Hand-over note after the visit to the tunnel-safety integrator.

They need a remotely driven, tracked rescue robot with a survey arm. It goes into road tunnels and damaged buildings ahead of the crew. They fit each robot to one customer's site, so their own technicians choose and change the sensors and hands.

- Volume: 10 a year.
- Travelling size: at most 800 mm long, 450 mm wide and 750 mm high, to fit their vehicle rack.
- Mass: at most 30 kg, since two people lift it.
- Stairs: up and down 35 degrees with risers up to 170 mm. It must stay put when drive power is cut.
- One person drives it, watching cameras only.
- Speed: at least 0.4 m/s on the flat.
- Running time: 1.5 hours on a charge, at an average of 60 W. Batteries are changed on site with one hand tool.
- Arm: it brings sensors to 1.1 m above the floor, and carries 2.7 kg at full stretch.
- Hands: theirs fit a tool flange to ISO 9409-1-31.5-4-M5.
- Laser scanner: theirs, 50 x 50 x 70 mm and 130 g, on M3 screws in a 40 mm square.
- Sensing: flammable gas, CO2, temperature and sound. Camera views to the front, to the rear, from above and from the arm's tip.
- Surroundings: dust, grit and drips from above. No wading. No explosion protection, since it turns back on a gas alarm.
- A stop button on the robot must cut drive power.
- Cost: parts and labour below 45,000 US dollars each.

Our shop does small-batch machining and assembly. At ten a year there is no money for moulds or casting patterns, and one fitter builds each robot.

**Design reasoning**

**What the stairs ask of the tracks**

On a 35 degree stair with 170 mm risers the noses lie 170 / sin 35 = 296 mm apart. A track shorter than that drops between them. At the 30 kg limit the slope pulls with 169 N. On the belt's pitch radius of 50.5 mm that is 4.3 N m a side.

One fixed track, long enough to bridge the noses, would fit in 800 mm. Its nose would be only 58 mm in radius, though, and would meet the riser far below its edge. Four motor-driven flippers solve that, but give the one driver more axes to watch at every step.

I choose two main tracks, 260 mm between axles, with a sub-crawler swinging freely on each corner. The main axles drive the sub-crawlers' belts; nothing drives their swing. Thrust against a riser lifts them and weight drops them. From tip axle to tip axle they span 552 mm. With the front pair 60 degrees up, its tip axle is 195 mm above the floor, over the riser's edge.

**A limiter for the free swing**

Free sub-crawlers can't support the robot when the arm reaches out. With 2.7 kg at 1.0 m from the shoulder, arm and load pull with 3.8 kg m about the front of the main tracks. The rest of a 23 kg robot, centred at mid-length, resists with 2.7, so it tips. With the tips held down the figures are 3.1 against 5.7.

So a crossbar joins each left and right sub-crawler, and two steel stop arms run from it to the axle line. They stop against pins on discs that a worm drive turns. For driving, the pins leave the front pair from 40 degrees down to 60 up, and the rear from 40 down to 15 up. Turned down, they make feet. At full reach the front tips carry about 200 N, by moments about the rear of the main tracks. At 146 mm that is 29 N m, and the drive is rated at 34.

A blow on a tip could break the worm. The discs therefore sit in friction clutches that slip at 4 x 0.4 x 1540 N x 17.7 mm = 44 N m, under the gearbox's 46. Friction strays by more than that gap, so the fitter sets the slip against a spring balance.

**Track motors inside the belt loop**

In line with the axles there is no room between the tracks for the drive motors: the limiter shafts end 60 mm from the middle, and the gear covers begin at 62.5. Each 100 W motor is 112 mm long and lies lengthwise inside its belt, between side plates 53 mm apart. A mitre pair turns the drive to a cross shaft, and a 41 to 49 spur pair drives the axle. In all the ratio is 132 x 49 / 41 = 158.

The axle gets 0.065 x 132 x 0.7 x 49 / 41 x 0.92 = 6.6 N m, against the 4.3 needed. A spring brake of 0.1 N m on the motor holds 16 N m at the axle.

The axle shafts are 15 mm steel in sealed bearings. The main pulleys are acetal on aluminium hubs. The sub-crawlers' driven pulleys are aluminium, since their shorter key would crush acetal.

**One gearbox for five joints**

The cost aim decides this. Both limiters, yaw, shoulder and elbow use the same worm, wheel, lids, adapter and motor. That gives batches of 50 or more instead of five small ones. The worm has one start and a lead angle of 5 degrees, under a friction angle of about 6.7, so at rest it locks itself without a brake. Whether it creeps when shaken under load is to be tested; if so, the motors need brakes. The price of self-locking is an efficiency of 0.42: 3.24 N m x 25 x 0.42 = 34 N m rated, 46 at the peak.

- **Shoulder.** The load asks 2.7 x 9.81 x 1.0 = 26.5 N m. An elbow gearbox of about 1.1 kg at 0.375 m and a forearm of about 1.2 kg at 0.75 m add 13. That makes 40, too much for the bare gearbox. A larger one would be a second design, so I add a 24 to 40 tooth spur stage, which gives 54.
- **Elbow.** The load at 0.63 m and the forearm ask 21 N m, against 34.
- **Yaw.** A crossed roller bearing takes the tipping moment. Four 5 mm dowels carry the torque: 46 / (4 x 0.006) = 1.9 kN each at the peak.
- **Extension.** A lead screw pushes the inner tube 80 mm. Lifting head and load straight up takes about 35 N. Level is worse: the load, 0.32 m beyond the guide, presses on nut and guide with about 350 N in all. At a friction of 0.3 that takes 105 N, against 130.
- **Tilt.** The load is 110 mm ahead of the axis: 2.9 N m, and 0.2 for the head, against 3.5 rated.
- **Pan.** With the head tipped over, 60 mm of lever gives about 1.7 N m, against 2.5. This servo has no brake, so a stop can let the tipped head swing: it needs one.

The upper arm is 30 mm square aluminium tube with 1.5 mm walls. At its pin holes, 35 N m gives 25 MPa.

**Making ten without tooling**

Side plates, teardrop plates and sheet-metal parts are laser-cut. Bearing seats sit in turned bosses that screw on, so these plates need no bearing seats of their own. Gearbox housings are milled from billet. Posts, bars and tubes are sawn stock. Board covers, pinion guards, battery guides and the sensor pod are printed in PA12, which needs no mould. Belts, worm wheels, mitre gears, motors, servos and electronic units are bought. The belts come in stock lengths of 66 and 54 teeth, which fix the axle distances.

**Power and leads**

Two packs of 23 V and 2.5 Ah hold 115 Wh, or 1.9 hours at 60 W. Each feeds its own side's drives. The stop button opens the drive relays, and the track and tilt brakes close.

No lead crosses a sub-crawler's pivot. The arm's loom runs outside the links, with a loop at each joint. Leads to the belly boards have slack, so the belly plate can hang 100 mm low while they are plugged in.

**Order of work**

The fitter builds the left drive side, then cross members, right drive side, limiters, belts and sub-crawlers. Deck, arm, sensor case, belly plate and batteries follow. The yaw dowel holes are reamed through turret disc and shaft together, so these two are replaced as a pair. A battery comes out after two screws in its side panel, and is unplugged outside.

**Check against the brief**

- Volume: met in method; nothing needs a mould or pattern.
- Length: met, 712 mm with the tips on the floor and 716 at most, of 800. Width: met, 390 mm over the bolt heads, of 450. Height: met, about 650 mm of 750.
- Mass: met on paper. The specification is 23 kg, but the listed pieces add up to about 26, of 30. To be weighed.
- Stairs: torque and holding torque met; grip and balance to be tested.
- One driver: to be tested. Nothing measures the sub-crawlers' own angle; only the pins' position is known.
- Speed: not shown; on paper 0.44 m/s, against 0.4. At 13,000 rpm the axle turns at 82 rpm, on a pitch radius of 50.5 mm. The margin is thin, so it is to be tested near the end of a charge, when the voltage sags. If it falls short, 43 to 47 teeth on the same centres give 0.48; the gear cover must then be wider round the pinion, and the belly plate trimmed to clear it.
- Running time: met at 60 W with new packs, and barely at 80% of their capacity; the average itself is to be tested.
- Battery change: met, with one hexagon key.
- Arm height: met, about 1.25 m at the tool flange's axis, against 1.1.
- Payload: met by the joints, and only with the limiters turned down. Sideways the margin is thin, 3.1 against 3.8 kg m. The controller therefore limits the reach by pin position, yaw angle and the robot's tilt, reckoned for a full load, and refuses to turn the pins up while the arm is out too far for that. A hand's centre of mass must stay within about 40 mm of the flange, or the tilt servo exceeds its rating. To be load-tested.
- Tool flange, scanner mount and four cameras: met, with a 31.5 mm circle and a 40 mm square.
- Changing sensors and hands: all are screwed on, the CO2 cell together with the pod it is glued into, but the scanner's screws lie inside the hood. Their technicians have to try it.
- Sensing: met for both gases, with a hand on or off. Temperature and sound wait for the head's cover, below. On the tool flange the sensor pod would have to make way for a hand, and CO2 sensing would go with it. So the pod hangs under a tongue at the head frame's left side, 23 mm above the flange's face and behind the front of the camera's lens.
- Dust and drips: missed at the head, where the sensor board lies open on top and still needs a cover. Microphone, thermistor and lights are on that board, so it has to be worked out how sound, air and light pass the cover while drips stay out at every tilt, and how three leads do. The rest is to be tested: the belly boards are under covers with gaskets, but the deck is open at its sides. Grit can reach the bare carrier board there, a second miss: it needs a cover too, and the way out for the leads of its 24 sockets and for its heat has to be worked out.
- Stop button: met.
- Cost: not costed yet; parts and labour must be added up before release. The shared gearbox, stock belts and gears, sawn bar and printed covers serve it.
- One fitter: to be tested on the first robot.

Three more weaknesses stay open. The gear covers clear the ground by only 16 mm, so they are shaped as skids; if they catch on rubble in a test, the spur gears must shrink. Yaw has no slip clutch yet, and needs one: a snagged arm can turn the whole robot or overload the gearbox. On a stair that could throw it down on the crew, so there the controller keeps the arm folded and holds yaw in line with the tracks. Turned aside, even the folded arm's elbow stands out past them. Straight to the left, sensor case and scanner stand in the way of a level arm, which has to be lifted over them. The integrator must say whether that will do.

The model that follows has neither of these two board covers yet, and both hold up its release. So do the missing yaw clutch and pan brake, and the controller's program, until it keeps the limits above.

design.py (build123d, millimetres) builds the pieces and their assembly, and ends with product, the parts list, where each made piece names the folder of its shop programs. Part 1 of 5:

FILE: design.py
"""Tracked rescue robot with four free-swinging sub-crawlers and a folding survey arm. It faces -y; +x is its left side."""

import functools
import math
from contextlib import contextmanager

from build123d import *


# ---- Threads and fits
COARSE = {2: 0.4, 2.5: 0.45, 3: 0.5, 4: 0.7, 5: 0.8, 6: 1, 8: 1.25}
CLEAR = {2: 2.4, 2.5: 2.9, 3: 3.4, 4: 4.5, 5: 5.5, 6: 6.6}
SINK = 2.24  # ISO 10642 head, in thread diameters
LEAD_IN = 0.5
SLIP = 0.04  # off a spigot that is pushed home by hand
SLIDE_FIT = 0.01  # g6, off a ground shaft that bearings and hubs slide onto
END_GAP = 0.8  # a shaft ends this far inside the stack that its end screw clamps, which is more than the stack can be short
SHAFT = 15
SMALL_SHAFT = 10
KEY = {SHAFT: (5, 3, 2.3), SMALL_SHAFT: (3, 1.8, 1.4)}  # DIN 6885: width, depth in the shaft, depth in the hub
# Keys are square-ended and listed as (middle, length, count); their flanks see 110 MPa at most at the drives' peaks.
BEARINGS = {"6902": (15, 28, 7), "6900": (10, 22, 6), "6800": (10, 19, 5), "6804": (20, 32, 7), "7001": (12, 28, 8)}
SEAT = {name: outside - 0.01 for name, (_, outside, _) in BEARINGS.items()}  # M7, for an outer ring that is pressed in
SPACER_D = 19
SHIM = 1
END_WASHER, SMALL_END_WASHER = 2.5, 1.6  # hardened; over the bore they bear 16 and 7 kN, against the 9 and 4 of their M6 and M4 screws
CLINCH_HOLE = 4.2  # for self-clinching nuts and standoffs M3
DOWEL, DOWEL_DEPTH = (4, 12), 7
DOWEL_HOLES = (DOWEL[0] - 0.02, DOWEL[0] + 0.05)  # where it is pressed in, and in the piece that slips over it

# ---- Belts and pulleys: stock belts 330H and 270H, pitch H
PITCH = 12.7
PITCH_LINE = 0.69  # cords above the land
BELT_BACK = 1.3
BELT_TOOTH = (4.4, 6.1, 2.3)  # tip, root, height
TREAD = 6
PIVOT_TEETH = 25
TIP_TEETH = 36
MAIN_BELT_TEETH = 66
SUB_BELT_TEETH = 54
MAIN_BELT_W = 50.8
SUB_BELT_W = 25.4
MAIN_TREAD_W = 50
SUB_TREAD_W = 30
PULLEY_MODULE = PITCH / math.pi
GROOVE_D, GROOVE_DEPTH, GROOVE_FLANK = 6, 3.6, 20  # round at the root
ACETAL_WALLS, ALLOY_WALLS = (6.5, 4), (5.5, 3)  # a pulley's rim under the tooth tips, and its web
BELT_GUIDE = 3.4  # toothless band at one edge of a sub-crawler pulley
PULLEY_HUB_D = 30
HUB_D, HUB_FLANGE, HUB_PCD = 24, (44, 5), 35  # the metal hub of a main pulley
PIVOT_WINDOWS, TIP_WINDOWS = (6, 24, 59), (6, 36, 84)  # count, diameter and circle of the holes in a web
PIVOT_R = PIVOT_TEETH * PULLEY_MODULE / 2
TIP_R = TIP_TEETH * PULLEY_MODULE / 2
AXLE_Y = (MAIN_BELT_TEETH - PIVOT_TEETH) * PITCH / 4
AXLE_Z = PIVOT_R + BELT_BACK + TREAD
SUB_RUN = (SUB_BELT_TEETH - (PIVOT_TEETH + TIP_TEETH) / 2) * PITCH
SUB_L = (SUB_RUN + math.sqrt(SUB_RUN**2 - 8 * (TIP_R - PIVOT_R) ** 2)) / 4  # pivot to tip axle
SUB_RISE = math.degrees(math.asin((TIP_R - PIVOT_R) / SUB_L))

# ---- Main tracks
SIDE_T = 4
SIDE_R = 50
INNER_X = 84  # inboard face of the inner side plate
TRACK_GAP = 53
TRACK_X = INNER_X + SIDE_T + TRACK_GAP / 2
OUTER_X = INNER_X + SIDE_T + TRACK_GAP
MAIN_PULLEY_W = 51
BOSS_D, BOSS_H, BOSS_PCD = 46, 9, 38
BOSS_SPIGOT = (24, 3)
BOSS_LIP = BOSS_H - BEARINGS["6902"][2]
MAIN_HUB = TRACK_GAP - 2 * (BOSS_H + SHIM)
ROLLER_Y, ROLLER_D = 40, 20
ROLLER_DROP = PIVOT_R - PITCH_LINE - BELT_TOOTH[2] - ROLLER_D / 2
ROLLER_SLOT = 10
ROLLERS = {"front": (-ROLLER_Y, -ROLLER_DROP), "rear": (ROLLER_Y, -ROLLER_DROP)}
AXLE_SLIDE, SLOT_PLAY = 3, 0.2  # the rear axle slides in slots, which gives 3 mm of belt either way
CAM_D, CAM_T, CAM_THROW = 30, 3, 2  # an eccentric pushes each of its bosses back
# The outer eccentric lies behind the sub-crawler, and is swung and clamped by a lever that reaches out beyond that one's rim.
# The boss's two bolts are eased with a flat 7 mm spanner, in the 5 mm between the plates.
LEVER_THROW, LEVER_R, LEVER_SWING, LEVER_W, LEVER_PIN = 5, 40, 18, 13, 8
CAM_Y, LEVER_Y = (AXLE_Y - math.sqrt(((CAM_D + BOSS_SPIGOT[0] - SLIP) / 2) ** 2 - throw**2) for throw in (CAM_THROW, LEVER_THROW))
SIDE_WINDOW = (52, 14)

# ---- Track drive
MODULE = 1.5
BACKLASH = 0.12
GEAR_TEETH, PINION_TEETH, MITRE_TEETH = 49, 41, 20
GEAR_W, GEAR_FACE, GEAR_HUB_WALL = 13, 9, 4.5  # over the hub, and over the teeth, whose flanks bear 540 MPa at the peak
GEAR_X = 70.5
CROSS_Y = -AXLE_Y + MODULE * (GEAR_TEETH + PINION_TEETH) / 2
CROSS_BOSS_D, CROSS_BOSS_H, CROSS_BOSS_PCD = 32.5, 6.5, 26.5
CROSS_BOSS_SPIGOT = (19, 3)
CROSS_COLLAR_D = 13
MITRE_FRONT, MITRE_BACK, MITRE_FACE, MITRE_OD = 10.5, 23, 7, 31  # from the apex; face width; over the topped teeth
MITRE_HUB_D, MITRE_JOURNAL, MITRE_SEAT = 23, 20.01, 17.3  # the motor's gear runs in a bearing of its own, on an m5 seat this far from the apex
MOTOR_X = OUTER_X - CROSS_BOSS_H - 0.5 - MITRE_BACK
MOUNT_Y, MOUNT_H, MOUNT_WALL = CROSS_Y + MITRE_SEAT, 42, 4
MOUNT_T = BEARINGS["6804"][2] + MOUNT_WALL
MOUNT_SCREW, MOUNT_RELIEF, MOUNT_HEADS = 15, (27, 0.8), (5.9, 2)
# A band round the cross shaft's bosses makes a closed case of side plates and motor mount. It is bedded in sealant and packed with grease,
# in which the case-hardened mitre gears stand 1500 MPa on their flanks; they bear 930, and 1320 at the peak.
BAND_T, BAND_W, BAND_R = 0.5, TRACK_GAP - 0.2, CROSS_BOSS_D / 2 + 0.05
BAND_SCREWS, GREASE_HOLE = 24, (CROSS_Y + 14, 16)
CRADLE_Y, CRADLE_T = 52, 10
TRACK_MOTOR = dict(gear_d=32, gear_l=48, can_d=30, can_l=47, cap_l=17, boss_d=19, shaft_d=8, shaft_l=18, flat=1, pcd=26, screws=4, thread=3)  # brake and encoder in the cap
COVER_WALL, COVER_LID, COVER_H, COVER_GAP = 2.5, 1.5, 21.5, 1
COVER_EARS, COVER_EAR_D, COVER_BLEND = [(-AXLE_Y - 44, 0), (CROSS_Y + 38, 0)], 9, 7  # level with the axles, away from the ground
MOTOR_PORT, MOTOR_PORT_D = (CRADLE_Y + 19, 25), 26  # the motor's leads pass it with their plugs on

# ---- Sub-crawlers
TEAR_T = 3
TEAR_R = 72.5
SUB_X = 150  # inboard face of the inner teardrop plate
SUB_GAP = 35
SUB_MID = SUB_X + TEAR_T + SUB_GAP / 2
SUB_PULLEY_W = 33
SUB_HUB = SUB_GAP - 2 * (BOSS_H + SHIM)
TIP_BOSS_D, TIP_BOSS_T, TIP_BOSS_H, TIP_BOSS_PCD = 40, 4.5, 6, 31
TIP_SLIDE = 3  # of the tip axle in its slots, to tension the belt
TIP_HUB = SUB_GAP - 2 * TIP_BOSS_H
STAY_AT, STAY_D = [(58, 32), (58, -32)], 8
SHORT_SPACER = 2.5
PIVOT_SPACER = SUB_X + TEAR_T - OUTER_X + 2 * BOSS_LIP
GEAR_SPACER = INNER_X + SIDE_T + BOSS_LIP - GEAR_X - GEAR_W
PINION_SPACER = INNER_X + SIDE_T + CROSS_BOSS_H - BEARINGS["6800"][2] - GEAR_X - GEAR_W
SHAFT_OUT = SUB_X + TEAR_T + SUB_GAP - BOSS_LIP + SHORT_SPACER
IDLER_IN = INNER_X + SIDE_T + BOSS_LIP - SHORT_SPACER

# ---- Worm gearbox, the same in both limiters, yaw, shoulder and elbow
# At the peak of 46 N m the wheel's throated flanks bear 460 MPa and its roots 40 (DIN 3996); aluminium bronze stands 660 and 120.
WORM_MODULE, WHEEL_TEETH, WORM_PD = 2, 25, 23
WORM_LEAD = math.pi * WORM_MODULE
WORM_DROP = (WORM_MODULE * WHEEL_TEETH + WORM_PD) / 2
WORM_THREAD = 15  # each side of the mesh
WORM_NECK_D = 16
WORM_FAR, WORM_NEAR = -28, 30
WORM_JOURNALS = (11.99, 12.01)  # g6 in the far bearing, m5 in the near one
WORM_SHIM = (12.1, 18, 0.5)  # behind the near bearing, picked by gauge so that the two run without play
WORM_SOCKET = (6.1, 9)  # across flats, and depth: the gearhead's shaft slides in it and takes no thrust
WHEEL_OD, WHEEL_W, WHEEL_HUB = 56, 18, 21
BOX_W, BOX_R, BOX_CORNER = 34, 32, 16
BOX_DEPTH = WORM_DROP + BOX_W / 2
BOX_BORE = WHEEL_OD + 1.5
BOX_FEET = [(13.5, 4.7), (-13.5, 4.7)]
LID_T, LID_PITCH = 3, (54, 38)
LID_IN, LID_OUT = WHEEL_HUB / 2 + SHIM, BOX_W / 2 + LID_T
HUB_X, HUB_W = LID_IN + BEARINGS["6902"][2] + SHORT_SPACER, GEAR_W  # what a wheel shaft drives
TUBE, TUBE_WALL, TENON_L, TENON_SCREWS = 30, 1.5, 30, (8, 23)
TENON, TENON_LEAD, TENON_BORE = TUBE - 2 * TUBE_WALL - 0.3, 1, 16
# Epoxy fills the 0.15 round a tenon. Two spring pins, drilled together with the tube, tie it to the upper and lower walls,
# and would carry the arm's 34 N m alone, at 100 MPa in their holes.
TENON_PIN = 4
BOX_DOWELS = [(20, 26), (-20, 26)]  # they take the torque of a housing that is screwed on by its side
ADAPTER_T, ADAPTER_SCREWS = 5, 27
ADAPTER_SPIGOT, ADAPTER_RELIEF = BOX_R - WORM_NEAR, (23, 0.5)
JOINT_MOTOR = dict(gear_d=26, gear_l=30, can_d=26, can_l=52, cap_l=10, boss_d=12, shaft_d=7, shaft_l=15, flat=0, hexagon=6, pcd=19, screws=3, thread=2.5)

# ---- Swing limiters; angles count upward from the level pair
WINDOW = {-1: (-40, 60), 1: (-40, 15)}  # how far the front and the rear pair swing as the limiters are set for driving
UPPER_STOP = {-1: (-15, 65), 1: (-45, 45)}  # where each limiter can put the upper end of that swing
BAR, BAR_L, BAR_R = 15, 210, 80
BAR_BOLTS = (88, 99)
BRACKET_W, BRACKET_LEG, BRACKET_WEB, BRACKET_L, BRACKET_SCREW = 22, 3, 10, 68, 6
BRACKET_SLOT, BRACKET_FLARE = BAR + 0.2, 1.5
DISC_D, DISC_T, PIN_R, PIN_D, PIN_L, PIN_DEPTH = 62, 10, 25.5, 6, 20, 8
PIN_SEAT = PIN_D - 0.02
# A limiter's two discs slip together, on four linings, at 4 x 0.4 x 1540 N x 17.7 mm = 43.6 N m: over the drive's rated 34, under the worm's 46.
# The threaded pivot sleeves set that against a spring balance on the crossbar, 1.6 N m a flat, and thin nuts lock them. The shaft floats,
# so all six springs work in series; 0.15 of wear on every lining leaves 39 N m, and the sleeves take it up.
CLUTCH_D, CLUTCH_BORE, CLUTCH_T, CLUTCH_NOSE, LINING_T = 44, 25, 3, 5.5, 1
SPRING = dict(bore=18.3, outside=35.5, thickness=1.25, free=2.25, fitted=1.6, count=3)
SPRING_X, SPRING_SEAT, SPRING_GUIDE = LID_OUT + 0.5, (23, 1.5), (18, 4.2)
CLUTCH_X = SPRING_X + SPRING["count"] * SPRING["fitted"]
DISC_X = CLUTCH_X + CLUTCH_T + LINING_T
CLUTCH_END = DISC_X + DISC_T + LINING_T + CLUTCH_T
CODE_RING, READ_HEAD = (48, 60, 1.5), (7, 10, 7)  # they tell where the pins stand, after a slip too
STUD, STUD_L, STUD_RELIEF, TAKE_UP = 8, 18.5, (6.2, 3), 1.5  # the shaft's shoulder lies this far inside the outer flange
STUD_WASHER, STUD_NUT = (8.4, 24, 2), (13, 4)  # ISO 7093 and ISO 4035, M8
SLEEVE_D, SLEEVE_L, SLEEVE_PLAY, SLEEVE_HEAD = 12, 6, 0.3, (17, 4)  # the head across flats, and high
SLEEVE_X = CLUTCH_END + STUD_WASHER[2]
STOP_T, STOP_HUB, STOP_EYE, STOP_NECK = 5, 11, 24, 6
STOP_X = SLEEVE_X + (SLEEVE_L - STOP_T) / 2
STOP_TAPER = math.asin(STOP_HUB / math.hypot(BAR_R - STOP_EYE / 2, STOP_NECK)) - math.atan2(STOP_NECK, BAR_R - STOP_EYE / 2)
PIN_OFFSET = math.degrees(math.asin((STOP_HUB + PIN_D / 2) / PIN_R) - STOP_TAPER)  # from a pin to the arm that rests on it

# ---- Frame and deck
MEMBER, MEMBER_Z = 15, 105
MEMBER_Y = AXLE_Y - BOX_FEET[0][1]
TIE, TIE_Z, TIE_Y = 10, 31, (-24, 76)
BELLY_T, BELLY_W, BELLY_Y, BELLY_SCREW = 2, 162, (-78, 82), 68
SKID_L, SKID_ANGLE = 15, 30  # at both ends of the belly plate
POST, POST_X = 12, 60
SHEET = 2
FLOOR_Z = 131
DECK_Z = FLOOR_Z + SHEET
TRAY_X, TRAY_Y = 145, (-135.5, 160)
TRAY_FRONT_H, TRAY_SIDE_H = 26, 38
UPRIGHT_T, UPRIGHT_SCREW_Z = 5, 149  # before each front post, from the cross member to the top of the tray's edge
HATCH, SILL = (-115, 125), 9  # the packs go in and out behind the side panels
PANEL_T, PANEL_L, PANEL_LIP, PANEL_SCREWS, PANEL_SCREW_Z = 1.5, 290, 9, 270, 154
PANEL_Y = sum(TRAY_Y) / 2
RAIL_Z = 159
RAIL_TOP = RAIL_Z + POST
RAIL_END = MEMBER_Y + POST / 2
ARM_PLATE_SCREWS, PANE_SCREWS = (-88, -50), (0, 90)
ARM_PLATE_T, ARM_PLATE_END = 8, -42
PANE_T = 3
STANDOFF_L = 60
PANE_Z = DECK_Z + STANDOFF_L
PANE_X, PANE_Y = (63, 148), (-138, 162)
PANE_POSTS = [(70, -122), (133, -122), (133, 150), (70, 150)]
FLOOR_GROMMET, FLOOR_HOLE = (0, 31), 36
LOOM_HOLE = (-34, -18)
LAMP_BAR = (252, 24)
LAMP_BAR_Z = 172
LAMP, LAMP_X, LAMP_Z, LAMP_SCREWS = (48, 30, 20), 98, 176, 30
CAMERA, CAMERA_SCREWS = 23, 14
FRONT_CAMERA = (-34, 175)
PLUG_SLOT = (11, 6)  # a lamp's or a camera's lead passes it with its JST PH plug on
TAIL_T, TAIL_Z, TAIL_END, TAIL_SKIRT, TAIL_LIP = 1.5, 151, 256, 23, 17
TAIL_SCREWS, TAIL_SCREW_Z = (-110, -35, 35, 110), 162
RAIL_TAIL = 252  # the rails run on over the tail plate
TAIL_POST_Y, TAIL_BEAM = RAIL_TAIL - POST / 2, 16  # it hangs from their ends, and its rear flange carries a blow on the stop button across to them
STOP_AT, SWITCH_AT, REAR_CAMERA, TAIL_GROMMET = (-91, 240), (-128, 238), (-40, 240), (-109, 222)
TUB, TUB_AT, TUB_LUGS = (66, 44, 40), (-109, 234), [(-132, 207), (-86, 207), (-71, 222)]  # it closes the switches' backs
TAIL_PORT, TAIL_PORT_AT = (38, 9), (-12, 161)

# ---- Electrics
PACK, PACK_AT = (68, 200, 28), (105, -12)  # seven 26650 cells in a row, and 14 mm for protection board and socket
PACK_Z, PACK_PLAY = FLOOR_Z + SILL + 0.5, 0.5
SHOE_WALL, SHOE_L, SHOE_FOOT, SHOE_SCREWS = 3, 16, 10, 36
SHOE_FLARE, SHOE_WINDOW = (2, 8), (26, 18)  # lead-in, deep and long; the plug's way
PAD, PAD_SPACING = (30, 20), 120  # foam 9 thick, squeezed to 6 between side panel and pack
COMPUTER, COMPUTER_Y, COMPUTER_SCREWS, COMPUTER_FEET = (92, 126, 16), -54.5, (82, 102), 2.5
DRIVER, DRIVER_AT, DRIVER_SCREWS = (46, 46, 16), (26, 76), 56
CONVERTER, CONVERTER_AT, CONVERTER_SCREWS = (30, 38, 14), [(-44, -36), (-44, 30)], 46
IMU, IMU_AT, IMU_SCREWS = (22, 22, 10), (0, -6), 30
BOARD_T, BOARD_POST = 1.6, 6
CARRIER, CARRIER_AT = (104, 96), (0, 107)
BRIDGE, BRIDGE_AT = (42, 82), (41.5, 26)
CASING, BOARD_GAP, HOOD_H = 1.6, 1, 31  # wall of the printed covers; a bridge board's cover
GASKET, GASKET_SQUEEZE, LEAD_HOLE = (3, 1.5), 0.5, 8  # foam strip under the cover, wide and thick
HOOD_LAP = (3, 1, 0.2)  # of one half of that cover over the other: wide, thick, and its play
GAP_PAD = (12, 36, BOARD_POST + 0.4)  # it leads the bridges' heat into the belly plate
SENSOR_BOARD = (40, 36)
BOARD_EDGE = 4
CARRIER_SOCKETS = {
    "left pack": (52, -8), "right pack": (-52, -8), "main switch": (-14, 10), "stop button": (-24, 43), "rear camera": (-3, 43),
    "right bridge": (-32, -41), "right driver": (-13, -41), "left driver": (13, -41), "left bridge": (32, -41),
    "converter 12 V": (-44, 10), "converter 5 V": (-32, 10), "computer": (3, 17), "video": (-4, 26), "data": (32, 28), "head": (15, 26), "servo bus": (-41, 37),
    "inertial unit": (44, 19), "front camera": (-15, 35), "scanner": (30, 37), "gas detector": (44, 9), "radio": (45, 34), "left lamp": (44, 3), "right lamp": (-26, 35), "mast camera": (-37, 44),
}
BRIDGE_CHIPS, BRIDGE_PITCH = (8, -14), 13  # the middle one of the three bridges, each beside its motor's socket
BRIDGE_SOCKETS = {"supply": (-8, 27), "angle": (-10, 12), "motors": [(-8, BRIDGE_CHIPS[1] + k * BRIDGE_PITCH) for k in (-1, 0, 1)]}
SENSOR_SOCKETS = {"loom": (0, 12), "camera": (-10, 4), "cell": (9, 4)}
# Width, height, length and the key's place. Only like leads can change places.
PLUGS = {"Plug": (6, 12, 10, 2), "Plug 4-way": (6, 6, 10, 0), "Plug 6-way": (6, 9, 10, -3), "Plug 10-way": (6, 15, 10, 5), "Power plug": (12, 18, 13, 2), "Phase plug": (12, 18, 13, -5)}
PLUG_IN, PLUG_GRIP = 5, 0.04
THIN, LEAD, WIRE, THICK, SUPPLY, PHASES = 2.4, 3, 3.2, 4, 5, 5.5  # cable diameters
CLIP_T, CLIP_BORE, CLIP_REACH = 1, 12, 12

# ---- White case, scanner and mast
CASE_W, CASE_L, CASE_H, CASE_T = 58, 298, 63, 2
CASE_AT = (93, 58)
CASE_FLOOR_T = 3
CASE_Z = PANE_Z + PANE_T + CASE_FLOOR_T
CASE_FRAME_T, CASE_FRAME_RIM = 8, 9
CASE_SIDE_SCREWS, CASE_END_SCREWS, CASE_FOOT_SCREWS = (18, 30, 42), (46, 46), 24
CASE_BOLTS = [(18, -125), (-18, -125), (18, 70), (-18, 70)]
CASE_CABLE = (0, -100)
DETECTOR, DETECTOR_Y, DETECTOR_SCREWS = (44, 100, 36), 0, 108
RADIO, RADIO_Y, RADIO_SCREWS = (40, 44, 18), 108, 52
SCANNER, SCANNER_Y, SCANNER_SCREWS = (50, 50, 70), -114, 40
MAST_D, MAST_WALL, MAST_RAKE = 20, 1.5, 9
MAST_L = 480
MAST_TIE, TIE_STRAP = 215, (4.8, 1.3)  # a cable tie, this far up from the clamp; wide and thick
MAST_FOOT = (-110, 127, 153)
CLAMP_W, CLAMP_H, CLAMP_NOSE, CLAMP_SCREWS, CLAMP_SCREW_Z = 28, 24, 22, 18, -5
CLAMP_REACH = -MAST_FOOT[0] - POST_X - POST / 2
MAST_POST = (111, 141)  # the deck post that carries the clamp, from y to y
CAP_L, CAP_DIP, CAP_PAD = 26, 35, (0, -24, 16)

# ---- Arm
YAW_Y = -85
RING = dict(bore=20, outside=70, width=12, rollers=41.5, inner_pcd=28, outer_pcd=57, sink=3.3)  # crossed roller bearing
RING_PILOT, ARM_PLATE_BORE = 2, 46
RING_Z = RAIL_TOP + ARM_PLATE_T - RING_PILOT
YAW_BOX_Z = RAIL_TOP - BOX_W / 2
YAW_FLANGE_D, YAW_FLANGE_T = 36, 4
# The spigots of yaw shaft and turret meet in the turntable's bore. Four dowels, reamed in both together at assembly, carry the torque past the screws.
YAW_SPIGOT, TURRET_SPIGOT = 5, 6.5
YAW_DOWEL, YAW_DOWEL_PCD, YAW_DOWEL_DEPTH = (5, 20), 12, 8.5
YAW_FLOAT = 0.4  # the turntable alone holds the yaw shaft endwise; its wheel and lower bearing slide on it
TURRET_D, TURRET_T, TURRET_STEP = 92, 5, 0.5
TURRET_Z = RING_Z + RING["width"] + TURRET_STEP + TURRET_T
SHOULDER_Z = 243
CHEEK_T, CHEEK_R, CHEEK_FOOT, CHEEK_SCREWS, CHEEK_PCD = 8, 24, 32, 20, 36
SHOULDER_TEETH, SHOULDER_PINION_TEETH = 40, 24
SHOULDER_GEAR_W = 10
EYE_R = 19
GUARD_WALL, GUARD_GAP = 2, 1.5  # round the shoulder's pinions
UPPER_L, UPPER_LIFT, UPPER_DIP = 375, 10, 4.5
UPPER_ROOT = math.sqrt((MODULE * (SHOULDER_TEETH + SHOULDER_PINION_TEETH) / 2) ** 2 - UPPER_LIFT**2)
FORE_L, FORE_LIFT, FORE_RISE = 438, 14, 15
FORK_R, FORK_T, FORK_SCREWS = 17, 5, (87, 100, 113)
FORK_DOWELS = (93.5, 106.5)
ROOT_S, FORE_TENON = (80, 120), 40
FORE_TUBE, SLIDE_TUBE, FORE_END = 25, 18, 300
STROKE = 80
NUT_FLANGE, NUT_TENON = 12, 20
NUT_S = ROOT_S[1] + FORE_TENON
FORE_SCREWS = [(ROOT_S[1] + s, up) for s in (8, 32) for up in (6.5, -6.5)]  # along the forearm, and off its axis where the bonded tenon's wall is thick
GLIDE_L, GLIDE_FLANGE = FORE_END - NUT_S - NUT_FLANGE - STROKE, 8
GLIDE_PLAY = (0.4, 0.6)  # in the outer tube, and round the inner one
GLIDE_EYE = (20, 14, 21)  # outside, the bore that the head's plugs pass, above the tube's axis
# The glide's two screws carry only the stop's 200 N, in shear. They are tightened to 0.15 N m, under half of what the tube's wall bears, and their patches lock them.
GLIDE_CHEEK, GLIDE_SCREW = (2.5, 10), FORE_END - 6  # thick and wide; with two screws out, glide and slide come off for the spindle motor
SPINDLE_MOTOR = dict(gear_d=16, gear_l=26, can_d=16, can_l=28, cap_l=6, boss_d=0, shaft_d=6, shaft_l=112, flat=0, pcd=12.5, screws=2, thread=2)
SPINDLE_WALL = 5
WRIST_T, WRIST_TENON = 6, 25
TILT_SERVO = dict(across=35, length=66, along=48, nose=14, horn=26, pcd=18, feet=(24, 27))
PAN_SERVO = dict(across=32, length=51, along=39.5, nose=14, horn=20.5, pcd=14, feet=(16, 20), socket=24)  # the bus goes on from its spare socket to a hand
HORN_T = 2.5
TILT_WEB, PAN_WEB, PAN_LIFT = 24, 22.5, 12
WEB_SCREWS = [(5, 0), (-5, 0), (5, 8), (-5, 8)]
PAN_AHEAD = TILT_WEB + 2 * SHEET + PAN_WEB
HEAD_W, HEAD_L, HEAD_H = 44, 40, 38
TOOL_AT, POD_D, POD_H = 23, 25, 19  # camera, tool flange and pod lie this far ahead of the head's web
POD_X, POD_SCREWS, TONGUE = 26, [(14, 8), (14, -8)], (23, 28)  # the pod hangs under a tongue at the head frame's left side, so a hand leaves it in place
TOOL_FLANGE = dict(outside=40, thickness=6, pcd=31.5, bore=20, dowel=5, screws=(30.5, 10))  # ISO 9409-1-31.5-4-M5
GAS_CELL = (20, 15)
PAYLOAD = 2.7


# ======== Sketches and features that many pieces share

X, Y, Z = Vector(1, 0, 0), Vector(0, 1, 0), Vector(0, 0, 1)
UP = (Align.CENTER, Align.CENTER, Align.MIN)
DOWN = (Align.CENTER, Align.CENTER, Align.MAX)


def polar(r, degrees):
    return r * math.cos(math.radians(degrees)), r * math.sin(math.radians(degrees))


def circle_of(pcd, count, start=0):
    return [polar(pcd / 2, start + 360 * k / count) for k in range(count)]


def corners(dx, dy, centre=(0, 0)):
    return [(centre[0] + i * dx / 2, centre[1] + j * dy / 2) for i in (1, -1) for j in (1, -1)]


def pair(dx, dy, centre=(0, 0)):
    return [(centre[0] + i * dx / 2, centre[1] + i * dy / 2) for i in (1, -1)]


def top(z):
    return Plane.XY.offset(z)


def holes(face, points, d, depth, sink=0, counterbore=None):
    """Holes into the face that lies on this plane, with a 90 degree countersink or a counterbore (diameter, depth)."""
    with Locations(*[face.location * Pos(*p) for p in points]):
        Cylinder(d / 2, depth, align=DOWN, mode=Mode.SUBTRACT)
        if sink:
            Cone(d / 2, sink / 2, (sink - d) / 2, align=DOWN, mode=Mode.SUBTRACT)
        if counterbore:
            Cylinder(counterbore[0] / 2, counterbore[1], align=DOWN, mode=Mode.SUBTRACT)


def sunk(face, points, thread, depth):
    holes(face, points, CLEAR[thread], depth, sink=SINK * thread + 0.1)


def lead_slots(face, points, size, depth, turn=0):
    with BuildSketch(face, mode=Mode.PRIVATE) as slots:
        with Locations(*points):
            SlotOverall(*size, rotation=turn)
    extrude(slots.sketch, amount=depth, dir=-face.z_dir, mode=Mode.SUBTRACT)


def facing(origin, normal, x_dir):
    return Plane(origin=origin, x_dir=x_dir, z_dir=normal)


def contour(section):
    """Points (radius, z) of a turned section, given as corners (diameter, z) or (diameter, z, chamfer)."""
    plain, points = [Vector(c[0] / 2, c[1]) for c in section], []
    for k, corner in enumerate(section):
        ends = (plain[k - 1], plain[(k + 1) % len(plain)])
        cut = [plain[k] + (end - plain[k]).normalized() * corner[2] for end in ends] if len(corner) > 2 else [plain[k]]
        points += [(p.X, p.Y) for p in cut]
    return points


def turned(section):
    return Face(Wire.make_polygon([(r, 0, z) for r, z in contour(section)]))


def sleeve(bore, outside, length, edge=0.3):
    return [(bore, 0, edge), (outside, 0, edge), (outside, length, edge), (bore, length, edge)]


def loop(r1, r2, length):
    """The outline round a circle at the origin and a second one along +x."""
    lean = 90 + math.degrees(math.asin((r2 - r1) / length))
    a, b = Vector(polar(r1, lean)), Vector(length, 0) + Vector(polar(r2, lean))
    c, d = Vector(b.X, -b.Y), Vector(a.X, -a.Y)
    return Wire([Edge.make_line(a, b), Edge.make_three_point_arc(b, (length + r2, 0), c), Edge.make_line(c, d), Edge.make_three_point_arc(d, (-r1, 0), a)])


def half_tooth(r, teeth, backlash):
    """Half the angle, in degrees, of a 20 degree involute tooth at radius r."""
    angle, pitch_r = math.radians(20), teeth * MODULE / 2
    at_r = math.acos(min(pitch_r * math.cos(angle) / r, 1))
    thick = MODULE * math.pi / 2 - backlash
    return math.degrees(thick / (2 * pitch_r) + math.tan(angle) - angle - math.tan(at_r) + at_r)


def toothed(teeth, backlash=BACKLASH):
    """Involute teeth, one of them on +x."""
    root, tip = MODULE * (teeth / 2 - 1.25), MODULE * (teeth / 2 + 1)
    flank = [(r, half_tooth(r, teeth, backlash)) for r in (root, (root + tip) / 2, tip)]
    edges = []
    for k in range(teeth):
        mid = 360 * k / teeth
        rise, fall = [polar(r, mid - a) for r, a in flank], [polar(r, mid + a) for r, a in flank[::-1]]
        edges += [Edge.make_three_point_arc(*rise), Edge.make_three_point_arc(rise[-1], polar(tip, mid), fall[0]), Edge.make_three_point_arc(*fall)]
        edges.append(Edge.make_line(fall[-1], polar(root, mid + 360 / teeth - flank[0][1])))
    return Face(Wire(edges))


def hub_keyway(bore, z0, z1, count=1):
    """On +x, and a second one opposite."""
    width, _, depth = KEY[bore]
    with Locations(*[Location((0, 0, z0), (0, 0, 180 * k)) for k in range(count)]):
        Box(bore / 2 + depth, width, z1 - z0, align=(Align.MIN, Align.CENTER, Align.MIN), mode=Mode.SUBTRACT)


def shaft_keyways(d, keys):
    """On +x, and a second one opposite; their round ends lie beyond the key."""
    width, depth, _ = KEY[d]
    for middle, length, count in keys:
        for way in (X, -X)[:count]:
            extrude(facing(way * (d / 2 - depth) + Z * middle, way, Z) * key_outline(length + width, width), amount=d / 2, dir=way, mode=Mode.SUBTRACT)


def key_outline(length, width):
    return Face(loop(width / 2, width / 2, length - width)).moved(Pos((width - length) / 2, 0))


def lighten(face, windows, depth):
    """windows: (count, diameter, circle)."""
    holes(face, circle_of(windows[2], windows[0], 180 / windows[0]), windows[1], depth)


def end_threads(z0, z1, thread, depth):
    holes(top(z1), [(0, 0)], thread, depth)
    holes(facing((0, 0, z0), -Z, X), [(0, 0)], thread, depth)


def rounded_box(size, radius, z=0, mode=Mode.ADD, centre=(0, 0)):
    """A box that stands on height z, with its upright edges rounded."""
    with BuildSketch(facing((*centre, z), Z, X), mode=Mode.PRIVATE) as outline:
        RectangleRounded(size[0], size[1], radius)
    extrude(outline.sketch, amount=size[2], dir=Z, mode=mode)


def fold(root, out, width, height, t, up=1):
    """A right-angle flange with an inside radius of t. root: the middle of the line where the flat ends, on the sheet's
    outer face; out: the way that the flat was going; height: outside, from that face."""
    plane = Plane(origin=root, x_dir=out, z_dir=out.cross(Z * up))
    k = math.sqrt(0.5)
    edges = [
        Edge.make_three_point_arc((0, 0), (2 * t * k, 2 * t * (1 - k)), (2 * t, 2 * t)),
        *Wire.make_polygon([(2 * t, 2 * t), (2 * t, height), (t, height), (t, 2 * t)], close=False).edges(),
        Edge.make_three_point_arc((t, 2 * t), (t * k, t * (2 - k)), (0, t)),
        Edge.make_line((0, t), (0, 0)),
    ]
    extrude(plane * Face(Wire(edges)), amount=width / 2, dir=plane.z_dir, both=True)


def skid(root, out, width, t):
    """A flange that rises at the skids' angle, with an inside radius of t; root and out as for a fold."""
    plane = Plane(origin=root, x_dir=out, z_dir=out.cross(Z))
    bend = lambda r, part: Vector(0, 2 * t) + Vector(polar(r, part * SKID_ANGLE - 90))
    run = Vector(polar(SKID_L, SKID_ANGLE))
    edges = [Edge.make_three_point_arc(*[bend(r, part) for part in (0, 0.5, 1)]) for r in (t, 2 * t)] + [Edge.make_line(bend(t, 0), bend(2 * t, 0))]
    edges += Wire.make_polygon([bend(t, 1), bend(t, 1) + run, bend(2 * t, 1) + run, bend(2 * t, 1)], close=False).edges()
    extrude(plane * Face(Wire(edges)), amount=width / 2, dir=plane.z_dir, both=True)


# ======== Main tracks and their drives

BRIDGE_SCREWS = [(y, z) for y in (MOUNT_Y + MOUNT_T / 2, CRADLE_Y) for z in (MOUNT_SCREW, -MOUNT_SCREW)]


def side_plate_holes(face, turn):
    """What both side plates of a track have in common, from the face that the screw heads lie in; turn: -1 on the underside."""
    flip = lambda points: [(x, turn * y) for x, y in points]
    holes(face, [(-AXLE_Y, 0)], BOSS_SPIGOT[0], SIDE_T)
    sunk(face, flip([(a - AXLE_Y, b) for a, b in circle_of(BOSS_PCD, 3, 180)]), 3, SIDE_T)
    with BuildSketch(face, mode=Mode.PRIVATE) as slots:
        with Locations((AXLE_Y, 0)):
            SlotCenterToCenter(AXLE_SLIDE, BOSS_SPIGOT[0] + SLOT_PLAY)
            with Locations(*pair(0, BOSS_PCD)):
                SlotCenterToCenter(AXLE_SLIDE, CLEAR[4])
    extrude(slots.sketch, amount=SIDE_T, dir=-face.z_dir, mode=Mode.SUBTRACT)
    holes(face, [(CROSS_Y, 0)], CROSS_BOSS_SPIGOT[0], SIDE_T)
    sunk(face, flip([(CROSS_Y + a, b) for a, b in circle_of(CROSS_BOSS_PCD, 3, 180)]), 3, SIDE_T)
    sunk(face, BRIDGE_SCREWS, 4, SIDE_T)


def make_outer_side_plate():
    with BuildPart() as plate:
        with BuildSketch():
            SlotCenterToCenter(2 * AXLE_Y, 2 * SIDE_R)
            RectangleRounded(*SIDE_WINDOW, 2, mode=Mode.SUBTRACT)
            with GridLocations(2 * ROLLER_Y, 2 * ROLLER_DROP, 2, 2):
                SlotOverall(ROLLER_SLOT, CLEAR[4], rotation=90, mode=Mode.SUBTRACT)
        extrude(amount=SIDE_T)
        side_plate_holes(top(SIDE_T), 1)
        holes(top(SIDE_T), [(LEVER_Y, 0)], DOWEL_HOLES[0], SIDE_T)
        holes(top(SIDE_T), [(LEVER_Y - LEVER_R, 0), GREASE_HOLE], 4, SIDE_T)
    return plate.part


def make_left_inner_plate():
    ear = MEMBER_Z + MEMBER - AXLE_Z
    inboard = facing((0, 0, 0), -Z, X)
    with BuildPart() as plate:
        with BuildSketch() as outline:
            SlotCenterToCenter(2 * AXLE_Y, 2 * SIDE_R)
            with Locations((MEMBER_Y, ear / 2), (-MEMBER_Y, ear / 2)):
                RectangleRounded(MEMBER + 5, ear, 3)
            with Locations((ROLLER_Y, -ROLLER_DROP), (-ROLLER_Y, -ROLLER_DROP)):
                SlotOverall(ROLLER_SLOT, CLEAR[4], rotation=90, mode=Mode.SUBTRACT)
            with Locations(MOTOR_PORT):
                Circle(MOTOR_PORT_D / 2, mode=Mode.SUBTRACT)
        extrude(amount=SIDE_T)
        side_plate_holes(inboard, -1)
        holes(inboard, [(CAM_Y, 0), *COVER_EARS], 4, SIDE_T)
        sunk(top(SIDE_T), [(y, ear - MEMBER / 2) for y in (MEMBER_Y, -MEMBER_Y)], 5, SIDE_T)
        sunk(top(SIDE_T), [(y, TIE_Z + TIE / 2 - AXLE_Z) for y in TIE_Y], 4, SIDE_T)
        holes(top(SIDE_T), pair(0, DRIVER_SCREWS, (DRIVER_AT[0], DRIVER_AT[1] - AXLE_Z)), 3, SIDE_T)
    return plate.part


def make_right_inner_plate():
    with BuildPart() as plate:
        add(make_left_inner_plate().mirror(Plane.YZ))
    return plate.part


def boss_section(bearing, outside, height, spigot, opening):
    """The flange stands on z = 0, the spigot goes down into the plate, and the bearing comes from above."""
    seat, width = SEAT[bearing], BEARINGS[bearing][2]
    d, length = spigot[0] - SLIP, spigot[1]
    return [(opening, -length), (d, -length, LEAD_IN), (d, 0), (outside, 0), (outside, height, LEAD_IN), (seat, height, LEAD_IN), (seat, height - width),
            (round(seat) - 3, height - width), (round(seat) - 3, height - width - 0.5), (opening, height - width - 0.5)]


BEARING_BOSS = boss_section("6902", BOSS_D, BOSS_H, BOSS_SPIGOT, 20)
SLIDING_BOSS = boss_section("6902", BOSS_D, BOSS_H, (BOSS_SPIGOT[0], SIDE_T + CAM_T), 20)
CROSS_BOSS = boss_section("6800", CROSS_BOSS_D, CROSS_BOSS_H, CROSS_BOSS_SPIGOT, 15)


def make_bearing_boss():
    with BuildPart() as boss:
        revolve(turned(BEARING_BOSS), Axis.Z)
        holes(top(BOSS_H), circle_of(BOSS_PCD, 3), 3, BOSS_H)
    return boss.part


def make_sliding_boss():
    """Its spigot stands through the plate's slot, for the cam to bear on."""
    with BuildPart() as boss:
        revolve(turned(SLIDING_BOSS), Axis.Z)
        holes(top(BOSS_H), pair(0, BOSS_PCD), 4, BOSS_H)
    return boss.part


def make_tension_cam():
    """Its screw is at the origin; a pin in the second hole turns it."""
    with BuildPart() as cam:
        with Locations((0, CAM_THROW)):
            Cylinder(CAM_D / 2, CAM_T, align=UP)
        sunk(top(CAM_T), [(0, 0)], 4, CAM_T)
        holes(top(CAM_T), [(0, CAM_THROW + CAM_D / 2 - 6)], 5, CAM_T)
    return cam.part


def make_tension_lever():
    """It swings on a dowel at the origin, and a screw through the curved slot clamps it."""
    arc = Edge.make_three_point_arc(*[polar(LEVER_R, 180 + way * LEVER_SWING) for way in (-1, 0, 1)])
    with BuildPart() as lever:
        with BuildSketch():
            with Locations((0, LEVER_THROW)):
                Circle(CAM_D / 2)
            Polygon((0, -LEVER_W / 2), (0, LEVER_W / 2), arc @ 0, arc @ 1, align=None)
            SlotArc(arc, LEVER_W)
            SlotArc(arc, CLEAR[4], mode=Mode.SUBTRACT)
        extrude(amount=CAM_T)
        holes(top(CAM_T), [(0, 0)], DOWEL_HOLES[1], CAM_T)
    return lever.part


def make_cross_shaft_boss():
    with BuildPart() as boss:
        revolve(turned(CROSS_BOSS), Axis.Z)
        holes(top(CROSS_BOSS_H), circle_of(CROSS_BOSS_PCD, 3), 3, CROSS_BOSS_H)
    return boss.part


def rod_section(d, z0, z1):
    return [(0, z0), (d, z0, LEAD_IN), (d, z1, LEAD_IN), (0, z1)]


# The axle shafts' z is the robot's x.
JOURNAL, SMALL_JOURNAL = SHAFT - SLIDE_FIT, SMALL_SHAFT - SLIDE_FIT
AXLE_KEYS = [(TRACK_X, 25, 1), (SUB_MID, 14, 1)]
END_KEY = 12  # long, and flush with the shaft's end
DRIVE_KEYS = [(GEAR_X + END_GAP + END_KEY / 2, END_KEY, 1), *AXLE_KEYS]
DRIVE_SHAFT = rod_section(JOURNAL, GEAR_X + END_GAP, SHAFT_OUT - END_GAP)
IDLER_SHAFT = rod_section(JOURNAL, IDLER_IN + END_GAP, SHAFT_OUT - END_GAP)
END_THREAD, CROSS_THREAD, ROLLER_THREAD, TIP_THREAD, STAY_THREAD = 15, 12, 12, 13, 10


def keyed_shaft(section, keys):
    with BuildPart() as shaft:
        revolve(turned(section), Axis.Z)
        end_threads(section[0][1], section[-1][1], 6, END_THREAD)
        shaft_keyways(SHAFT, keys)
    return shaft.part


def make_drive_shaft():
    return keyed_shaft(DRIVE_SHAFT, DRIVE_KEYS)


def make_idler_shaft():
    return keyed_shaft(IDLER_SHAFT, AXLE_KEYS)


CROSS_COLLAR = (INNER_X + SIDE_T + CROSS_BOSS_H, MOTOR_X + MITRE_FRONT)
CROSS_END = OUTER_X - CROSS_BOSS_H + BEARINGS["6800"][2]
CROSS_SHAFT = [(0, GEAR_X + END_GAP), (SMALL_JOURNAL, GEAR_X + END_GAP, LEAD_IN), (SMALL_JOURNAL, CROSS_COLLAR[0]), (CROSS_COLLAR_D, CROSS_COLLAR[0]),
               (CROSS_COLLAR_D, CROSS_COLLAR[1]), (SMALL_JOURNAL, CROSS_COLLAR[1]), (SMALL_JOURNAL, CROSS_END - END_GAP, LEAD_IN), (0, CROSS_END - END_GAP)]
CROSS_KEYS = [(GEAR_X + END_GAP + END_KEY / 2, END_KEY, 2), (MOTOR_X + (MITRE_FRONT + MITRE_BACK) / 2, 12, 2)]


def make_cross_shaft():
    with BuildPart() as shaft:
        revolve(turned(CROSS_SHAFT), Axis.Z)
        end_threads(CROSS_SHAFT[0][1], CROSS_SHAFT[-1][1], 4, CROSS_THREAD)
        shaft_keyways(SMALL_SHAFT, CROSS_KEYS)
    return shaft.part


SPACERS = {
    "short": sleeve(SHAFT + 0.1, SPACER_D, SHORT_SPACER), "gear": sleeve(SHAFT + 0.1, SPACER_D, GEAR_SPACER),
    "pivot": sleeve(SHAFT + 0.1, SPACER_D, PIVOT_SPACER), "pinion": sleeve(SMALL_SHAFT + 0.1, CROSS_COLLAR_D, PINION_SPACER),
    "eye": sleeve(SHAFT + 0.1, SPACER_D, BOX_W - 2 * BEARINGS["6902"][2]),
}


def revolved(section):
    with BuildPart() as piece:
        revolve(turned(section), Axis.Z)
    return piece.part


def make_short_spacer():
    return revolved(SPACERS["short"])


def make_gear_spacer():
    return revolved(SPACERS["gear"])


def make_pivot_spacer():
    return revolved(SPACERS["pivot"])


def make_pinion_spacer():
    return revolved(SPACERS["pinion"])


def make_eye_spacer():
    return revolved(SPACERS["eye"])


def gear_blank(teeth, bore, face):
    """Teeth that are narrower than the hub lie at its upper end."""
    outside, hub, foot = MODULE * (teeth + 2), bore + 2 * GEAR_HUB_WALL, GEAR_W - face
    return [(bore, 0, LEAD_IN), *([(hub, 0, LEAD_IN), (hub, foot)] if foot else []), (outside, foot), (outside, GEAR_W), (bore, GEAR_W, LEAD_IN)]


def spur_gear(teeth, bore, face, keys, windows=None):
    with BuildPart() as gear:
        extrude(toothed(teeth), amount=GEAR_W, dir=Z)
        revolve(turned(gear_blank(teeth + 1, bore, face)), Axis.Z, mode=Mode.INTERSECT)
        hub_keyway(bore, 0, GEAR_W, keys)
        if windows:
            lighten(top(GEAR_W), windows, GEAR_W)
    return gear.part


GEAR_WINDOWS, PINION_WINDOWS = (6, 19, 44), (6, 15, 35)


def make_drive_gear():
    return spur_gear(GEAR_TEETH, SHAFT, GEAR_FACE, 1, GEAR_WINDOWS)


def make_drive_pinion():
    return spur_gear(PINION_TEETH, SMALL_SHAFT, GEAR_FACE, 2, PINION_WINDOWS)


@functools.cache
def mitre_gear():
    """A stock mitre gear with its apex at the origin and its hub toward +z."""
    cone = MODULE * MITRE_TEETH / math.sqrt(2)
    on_cone = lambda distance, height: ((distance + height) * math.sqrt(2), (distance - height) / math.sqrt(2))
    toe = 1 - MITRE_FACE / cone
    blank = [(0, MITRE_FRONT), (on_cone(cone * toe, -0.6)[0], MITRE_FRONT), on_cone(cone * toe, MODULE * toe), on_cone(cone, MODULE), on_cone(cone, -1.6 * MODULE),
             (MITRE_HUB_D, on_cone(cone, -1.6 * MODULE)[1]), (MITRE_HUB_D, MITRE_BACK, LEAD_IN), (0, MITRE_BACK)]
    teeth = MITRE_TEETH * math.sqrt(2)  # of the spur gear on the back cone
    flank = [polar(cone + h, 180 / teeth - half_tooth(cone + h, teeth, 2 * BACKLASH)) for h in (-1.25 * MODULE, -0.6 * MODULE, 0, 0.6 * MODULE, 1.3 * MODULE)]
    gap = [(r - cone, w) for r, w in flank] + [(r - cone, -w) for r, w in flank[::-1]]
    ends = [Wire.make_polygon([Vector((cone + h) / math.sqrt(2), w, (cone - h) / math.sqrt(2)) * f for h, w in gap]) for f in (toe - 0.1, 1.1)]
    with BuildPart() as gear:
        revolve(turned(blank), Axis.Z)
        Cylinder(MITRE_OD / 2, MITRE_BACK, align=UP, mode=Mode.INTERSECT)
        with Locations(*[Rot(0, 0, (k + 0.5) * 360 / MITRE_TEETH) for k in range(MITRE_TEETH)]):
            add(Solid.make_loft(ends, ruled=True), mode=Mode.SUBTRACT)
    return gear.part


def make_shaft_mitre_gear():
    with BuildPart() as gear:
        add(mitre_gear())
        holes(top(MITRE_BACK), [(0, 0)], SMALL_SHAFT, MITRE_BACK)
        hub_keyway(SMALL_SHAFT, 0, MITRE_BACK, 2)
    return gear.part

def make_motor_mitre_gear():
    """Its hub is ground for a bearing, and the gearhead's shaft slides in its D bore."""
    d, journal, width = TRACK_MOTOR["shaft_d"], MITRE_JOURNAL, BEARINGS["6804"][2]
    with BuildPart() as gear:
        add(mitre_gear())
        holes(top(MITRE_BACK), [(0, 0)], 2 * MITRE_HUB_D, MITRE_BACK - MITRE_SEAT)
        revolve(turned([(0, MITRE_SEAT), (journal, MITRE_SEAT), (journal, MITRE_SEAT + width, LEAD_IN), (0, MITRE_SEAT + width)]), Axis.Z)
        with BuildSketch():
            Circle(d / 2)
            with Locations((d - TRACK_MOTOR["flat"], 0)):
                Rectangle(d, d, mode=Mode.SUBTRACT)
        extrude(amount=MITRE_SEAT + width, mode=Mode.SUBTRACT)
    return gear.part


MOTOR_OFFSET = MOTOR_X - TRACK_X


def motor_bridge(thickness):
    """The block between a track's side plates."""
    Box(TRACK_GAP, MOUNT_H, thickness, align=UP)
    for side in (1, -1):
        holes(facing((side * TRACK_GAP / 2, 0, thickness / 2), X * side, Y), pair(2 * MOUNT_SCREW, 0), 4, 10)


def make_motor_mount():
    """One bore holds the mitre gear's bearing and pilots the gearhead."""
    m, width = TRACK_MOTOR, BEARINGS["6804"][2]
    front, floor = (facing((MOTOR_OFFSET, 0, z), -Z, X) for z in (0, width))
    with BuildPart() as mount:
        motor_bridge(MOUNT_T)
        holes(front, [(0, 0)], SEAT["6804"], width, sink=SEAT["6804"] + 2 * LEAD_IN)
        holes(floor, [(0, 0)], m["boss_d"], MOUNT_WALL, counterbore=MOUNT_RELIEF)
        holes(floor, circle_of(m["pcd"], m["screws"], 45), CLEAR[m["thread"]], MOUNT_WALL, counterbore=MOUNT_HEADS)
        for way in (Y, -Y):
            holes(facing(way * MOUNT_H / 2 + Z * MOUNT_T / 2, way, X), pair(BAND_SCREWS, 0), 2.5, 5.5)
    return mount.part


BAND_HEEL, BAND_END = (MITRE_SEAT, MOUNT_H / 2 - BAND_T), MITRE_SEAT + MOUNT_T
BAND_FLARE = math.degrees(math.atan2(*BAND_HEEL[::-1]) - math.asin((BAND_R - BAND_T) / math.hypot(*BAND_HEEL)))


def make_mitre_cover():
    """Rolled about the cross shaft, which is its z; its two ends lie on the motor mount, toward +x."""
    with BuildPart() as band:
        with BuildSketch():
            for grow, mode in ((BAND_T, Mode.ADD), (0, Mode.SUBTRACT)):
                with BuildLine():
                    nose = CenterArc((0, 0), BAND_R + grow, 90 + BAND_FLARE, 90 - BAND_FLARE)
                    heel = CenterArc(BAND_HEEL, BAND_T + grow, 90, BAND_FLARE)
                    Line(nose @ 0, heel @ 1)
                    Polyline(heel @ 0, (BAND_END, MOUNT_H / 2 + grow), (BAND_END, 0))
                    mirror(about=Plane.XZ)
                make_face(mode=mode)
        extrude(amount=BAND_W / 2, both=True)
        holes(facing((BAND_END - MOUNT_T / 2, MOUNT_H, 0), Y, Z), pair(BAND_SCREWS, 0), CLEAR[2.5], 2 * MOUNT_H)
    return band.part


def make_motor_cradle():
    with BuildPart() as cradle:
        motor_bridge(CRADLE_T)
        holes(top(CRADLE_T), [(MOTOR_OFFSET, 0)], TRACK_MOTOR["can_d"] + 0.2, CRADLE_T)
    return cradle.part


def pulley_blank(teeth, bore, width):
    outside = teeth * PULLEY_MODULE - 2 * PITCH_LINE
    return [(bore, -width / 2), (outside, -width / 2), (outside, width / 2), (bore, width / 2)]


def pulley(teeth, bore, width, hub, walls, guide=0):
    """A toothed rim on a web, with both faces recessed round the hub; guide: the width that stays toothless at -z."""
    tip, (rim, web) = teeth * PULLEY_MODULE / 2 - PITCH_LINE, walls
    with BuildPart() as wheel:
        Cylinder(tip, width)
        with BuildSketch(top(width / 2)):
            with PolarLocations(tip - GROOVE_DEPTH + GROOVE_D / 2, teeth, 180 / teeth):
                add(Face(loop(GROOVE_D / 2, GROOVE_D / 2 + polar(5, GROOVE_FLANK)[1], 5)))
        extrude(amount=width - guide, dir=-Z, mode=Mode.SUBTRACT)
        holes(top(width / 2), [(0, 0)], bore, width)
        for side in (1, -1):
            middle = [(PULLEY_HUB_D, hub / 2), (PULLEY_HUB_D, web / 2)] if hub > web else []
            recess = [(0, hub / 2), *middle, (2 * (tip - rim), web / 2), (2 * (tip - rim), width), (0, width)]
            revolve(turned([(d, side * z) for d, z in recess]), Axis.Z, mode=Mode.SUBTRACT)
            holes(facing((0, 0, side * hub / 2), Z * side, X), [(0, 0)], bore, 1, sink=bore + 2 * LEAD_IN)
    return wheel.part


MAIN_WEB = ACETAL_WALLS[1]
HUB_SCREWS = circle_of(HUB_PCD, 4, 45)
PULLEY_HUB = [(SHAFT, -MAIN_HUB / 2, LEAD_IN), (HUB_D - SLIP, -MAIN_HUB / 2, LEAD_IN), (HUB_D - SLIP, MAIN_WEB / 2), (HUB_FLANGE[0], MAIN_WEB / 2), (HUB_FLANGE[0], MAIN_WEB / 2 + HUB_FLANGE[1], LEAD_IN),
              (HUB_D, MAIN_WEB / 2 + HUB_FLANGE[1]), (HUB_D, MAIN_HUB / 2, LEAD_IN), (SHAFT, MAIN_HUB / 2, LEAD_IN)]


def make_main_pulley():
    with BuildPart() as wheel:
        add(pulley(PIVOT_TEETH, HUB_D, MAIN_PULLEY_W, MAIN_WEB, ACETAL_WALLS))
        holes(top(MAIN_WEB / 2), HUB_SCREWS, CLEAR[3], MAIN_WEB)
    return wheel.part


def make_pulley_hub():
    """The axle's end screws clamp through this hub, and not through acetal."""
    with BuildPart() as hub:
        revolve(turned(PULLEY_HUB), Axis.Z)
        hub_keyway(SHAFT, -MAIN_HUB / 2, MAIN_HUB / 2)
        holes(top(MAIN_WEB / 2 + HUB_FLANGE[1]), HUB_SCREWS, 3, HUB_FLANGE[1])
    return hub.part


def belt(teeth, r1, r2, length, width, start):
    """A toothed belt round two pulleys; start: how far the middle of a tooth lies from the first pulley's -x side."""
    lean = math.asin((r2 - r1) / length)
    wrap, run = r1 * (math.pi / 2 - lean), length * math.cos(lean)

    def point(s, h):
        s = (s + teeth * PITCH / 2) % (teeth * PITCH) - teeth * PITCH / 2
        side, s = math.copysign(1, s), abs(s)
        turn = min(s, wrap) / r1 + max(s - wrap - run, 0) / r2
        part = min(max(s - wrap, 0) / run, 1)
        r = r1 + (r2 - r1) * part + h
        return length * part - r * math.cos(turn), side * r * math.sin(turn)

    tip, root, height = BELT_TOOTH
    land = 0.1 - PITCH_LINE
    tooth = [(-root / 2, land), (-tip / 2, -PITCH_LINE - height), (tip / 2, -PITCH_LINE - height), (root / 2, land)]
    inside = Wire.make_polygon([point(start + k * PITCH + s, h) for k in range(teeth) for s, h in tooth])
    with BuildPart() as band:
        extrude(Face(loop(r1 + BELT_BACK, r2 + BELT_BACK, length), [inside]), amount=width / 2, dir=Z, both=True)
    return band.part


def tread(r1, r2, length, width):
    with BuildPart() as strip:
        outside, inside = (loop(r1 + BELT_BACK + t, r2 + BELT_BACK + t, length) for t in (TREAD, 0))
        extrude(Face(outside, [inside]), amount=width / 2, dir=Z, both=True)
    return strip.part


def make_main_belt():
    return belt(MAIN_BELT_TEETH, PIVOT_R, PIVOT_R, 2 * AXLE_Y, MAIN_BELT_W, PITCH / 2)


def make_main_tread():
    return tread(PIVOT_R, PIVOT_R, 2 * AXLE_Y, MAIN_TREAD_W)


ROLLER_AXLE = rod_section(STAY_D - 0.1, 0, TRACK_GAP)
ROLLER = sleeve(STAY_D, ROLLER_D, TRACK_GAP - 0.6, LEAD_IN)
STAY = rod_section(STAY_D, 0, SUB_GAP)


def tapped_rod(section, thread, depth):
    with BuildPart() as rod:
        revolve(turned(section), Axis.Z)
        end_threads(section[0][1], section[-1][1], thread, depth)
    return rod.part


def make_roller_axle():
    return tapped_rod(ROLLER_AXLE, 4, ROLLER_THREAD)


def make_track_roller():
    return revolved(ROLLER)


COVER_RADII = [MODULE * (teeth / 2 + 1) + COVER_GAP for teeth in (GEAR_TEETH, PINION_TEETH)]


def cover_outline(wall):
    return Face(loop(COVER_RADII[0] + wall, COVER_RADII[1] + wall, CROSS_Y + AXLE_Y)).moved(Pos(-AXLE_Y, 0))


def make_gear_cover():
    """It hangs lower than the belly, so it is the spur gears' skid too: its round nose rides over a stone with the robot's weight on it."""
    with BuildPart() as cover:
        with BuildSketch() as outline:
            add(cover_outline(COVER_WALL))
            with Locations(*COVER_EARS):
                Circle(COVER_EAR_D / 2)
            fillet(outline.vertices().filter_by(lambda corner: 1 < abs(corner.Y) < COVER_EAR_D), COVER_BLEND)
        extrude(amount=COVER_H)
        chamfer(cover.edges().group_by(Axis.Z)[-1], 1)
        extrude(cover_outline(0), amount=COVER_H - COVER_LID, dir=Z, mode=Mode.SUBTRACT)
        holes(top(COVER_H), COVER_EARS, CLEAR[4], COVER_H)
    return cover.part


# ======== Sub-crawlers


def teardrop_plate():
    with BuildPart() as plate:
        with BuildSketch():
            add(Face(loop(SIDE_R, TEAR_R, SUB_L)))
            with Locations((SUB_L, 0)):
                SlotCenterToCenter(TIP_SLIDE, CLEAR[5], mode=Mode.SUBTRACT)
                with Locations(*circle_of(TIP_BOSS_PCD, 4, 45)):
                    SlotCenterToCenter(TIP_SLIDE, CLEAR[3], mode=Mode.SUBTRACT)
        extrude(amount=TEAR_T, dir=Z)
        face = top(TEAR_T)
        holes(face, [(0, 0)], BOSS_SPIGOT[0], TEAR_T)
        sunk(face, circle_of(BOSS_PCD, 3) + STAY_AT, 3, TEAR_T)
    return plate.part


def make_outer_teardrop_plate():
    return teardrop_plate()


def make_inner_teardrop_plate():
    with BuildPart() as plate:
        add(teardrop_plate())
        sunk(facing((0, 0, 0), -Z, X), pair(2 * BRACKET_SCREW, 0, (BAR_R, 0)), 4, TEAR_T)
    return plate.part


def make_pivot_pulley():
    with BuildPart() as wheel:
        add(pulley(PIVOT_TEETH, SHAFT, SUB_PULLEY_W, SUB_HUB, ALLOY_WALLS, BELT_GUIDE))
        hub_keyway(SHAFT, -SUB_HUB / 2, SUB_HUB / 2)
        lighten(top(SUB_HUB / 2), PIVOT_WINDOWS, SUB_HUB)
    return wheel.part


TIP_BORE = 19
TIP_SEAT = BEARINGS["6900"][1] - 0.08  # tighter, in acetal; the tip bosses keep the bearings in


def make_tip_pulley():
    with BuildPart() as wheel:
        add(pulley(TIP_TEETH, TIP_BORE, SUB_PULLEY_W, TIP_HUB, ACETAL_WALLS, BELT_GUIDE))
        for side in (1, -1):
            holes(facing((0, 0, side * TIP_HUB / 2), Z * side, X), [(0, 0)], TIP_SEAT, BEARINGS["6900"][2], sink=TIP_SEAT + 2 * LEAD_IN)
        lighten(top(TIP_HUB / 2), TIP_WINDOWS, TIP_HUB)
    return wheel.part


TIP_COLLAR = TIP_HUB / 2 - BEARINGS["6900"][2]
TIP_AXLE = [(0, -SUB_GAP / 2), (SMALL_JOURNAL, -SUB_GAP / 2, LEAD_IN), (SMALL_JOURNAL, -TIP_COLLAR), (CROSS_COLLAR_D, -TIP_COLLAR),
            (CROSS_COLLAR_D, TIP_COLLAR), (SMALL_JOURNAL, TIP_COLLAR), (SMALL_JOURNAL, SUB_GAP / 2, LEAD_IN), (0, SUB_GAP / 2)]
TIP_BOSS = [(SMALL_SHAFT, 0, 0.3), (TIP_BOSS_D, 0), (TIP_BOSS_D, TIP_BOSS_T, LEAD_IN), (CROSS_COLLAR_D, TIP_BOSS_T), (CROSS_COLLAR_D, TIP_BOSS_H), (SMALL_SHAFT, TIP_BOSS_H, 0.3)]


def make_tip_axle():
    return tapped_rod(TIP_AXLE, 5, TIP_THREAD)
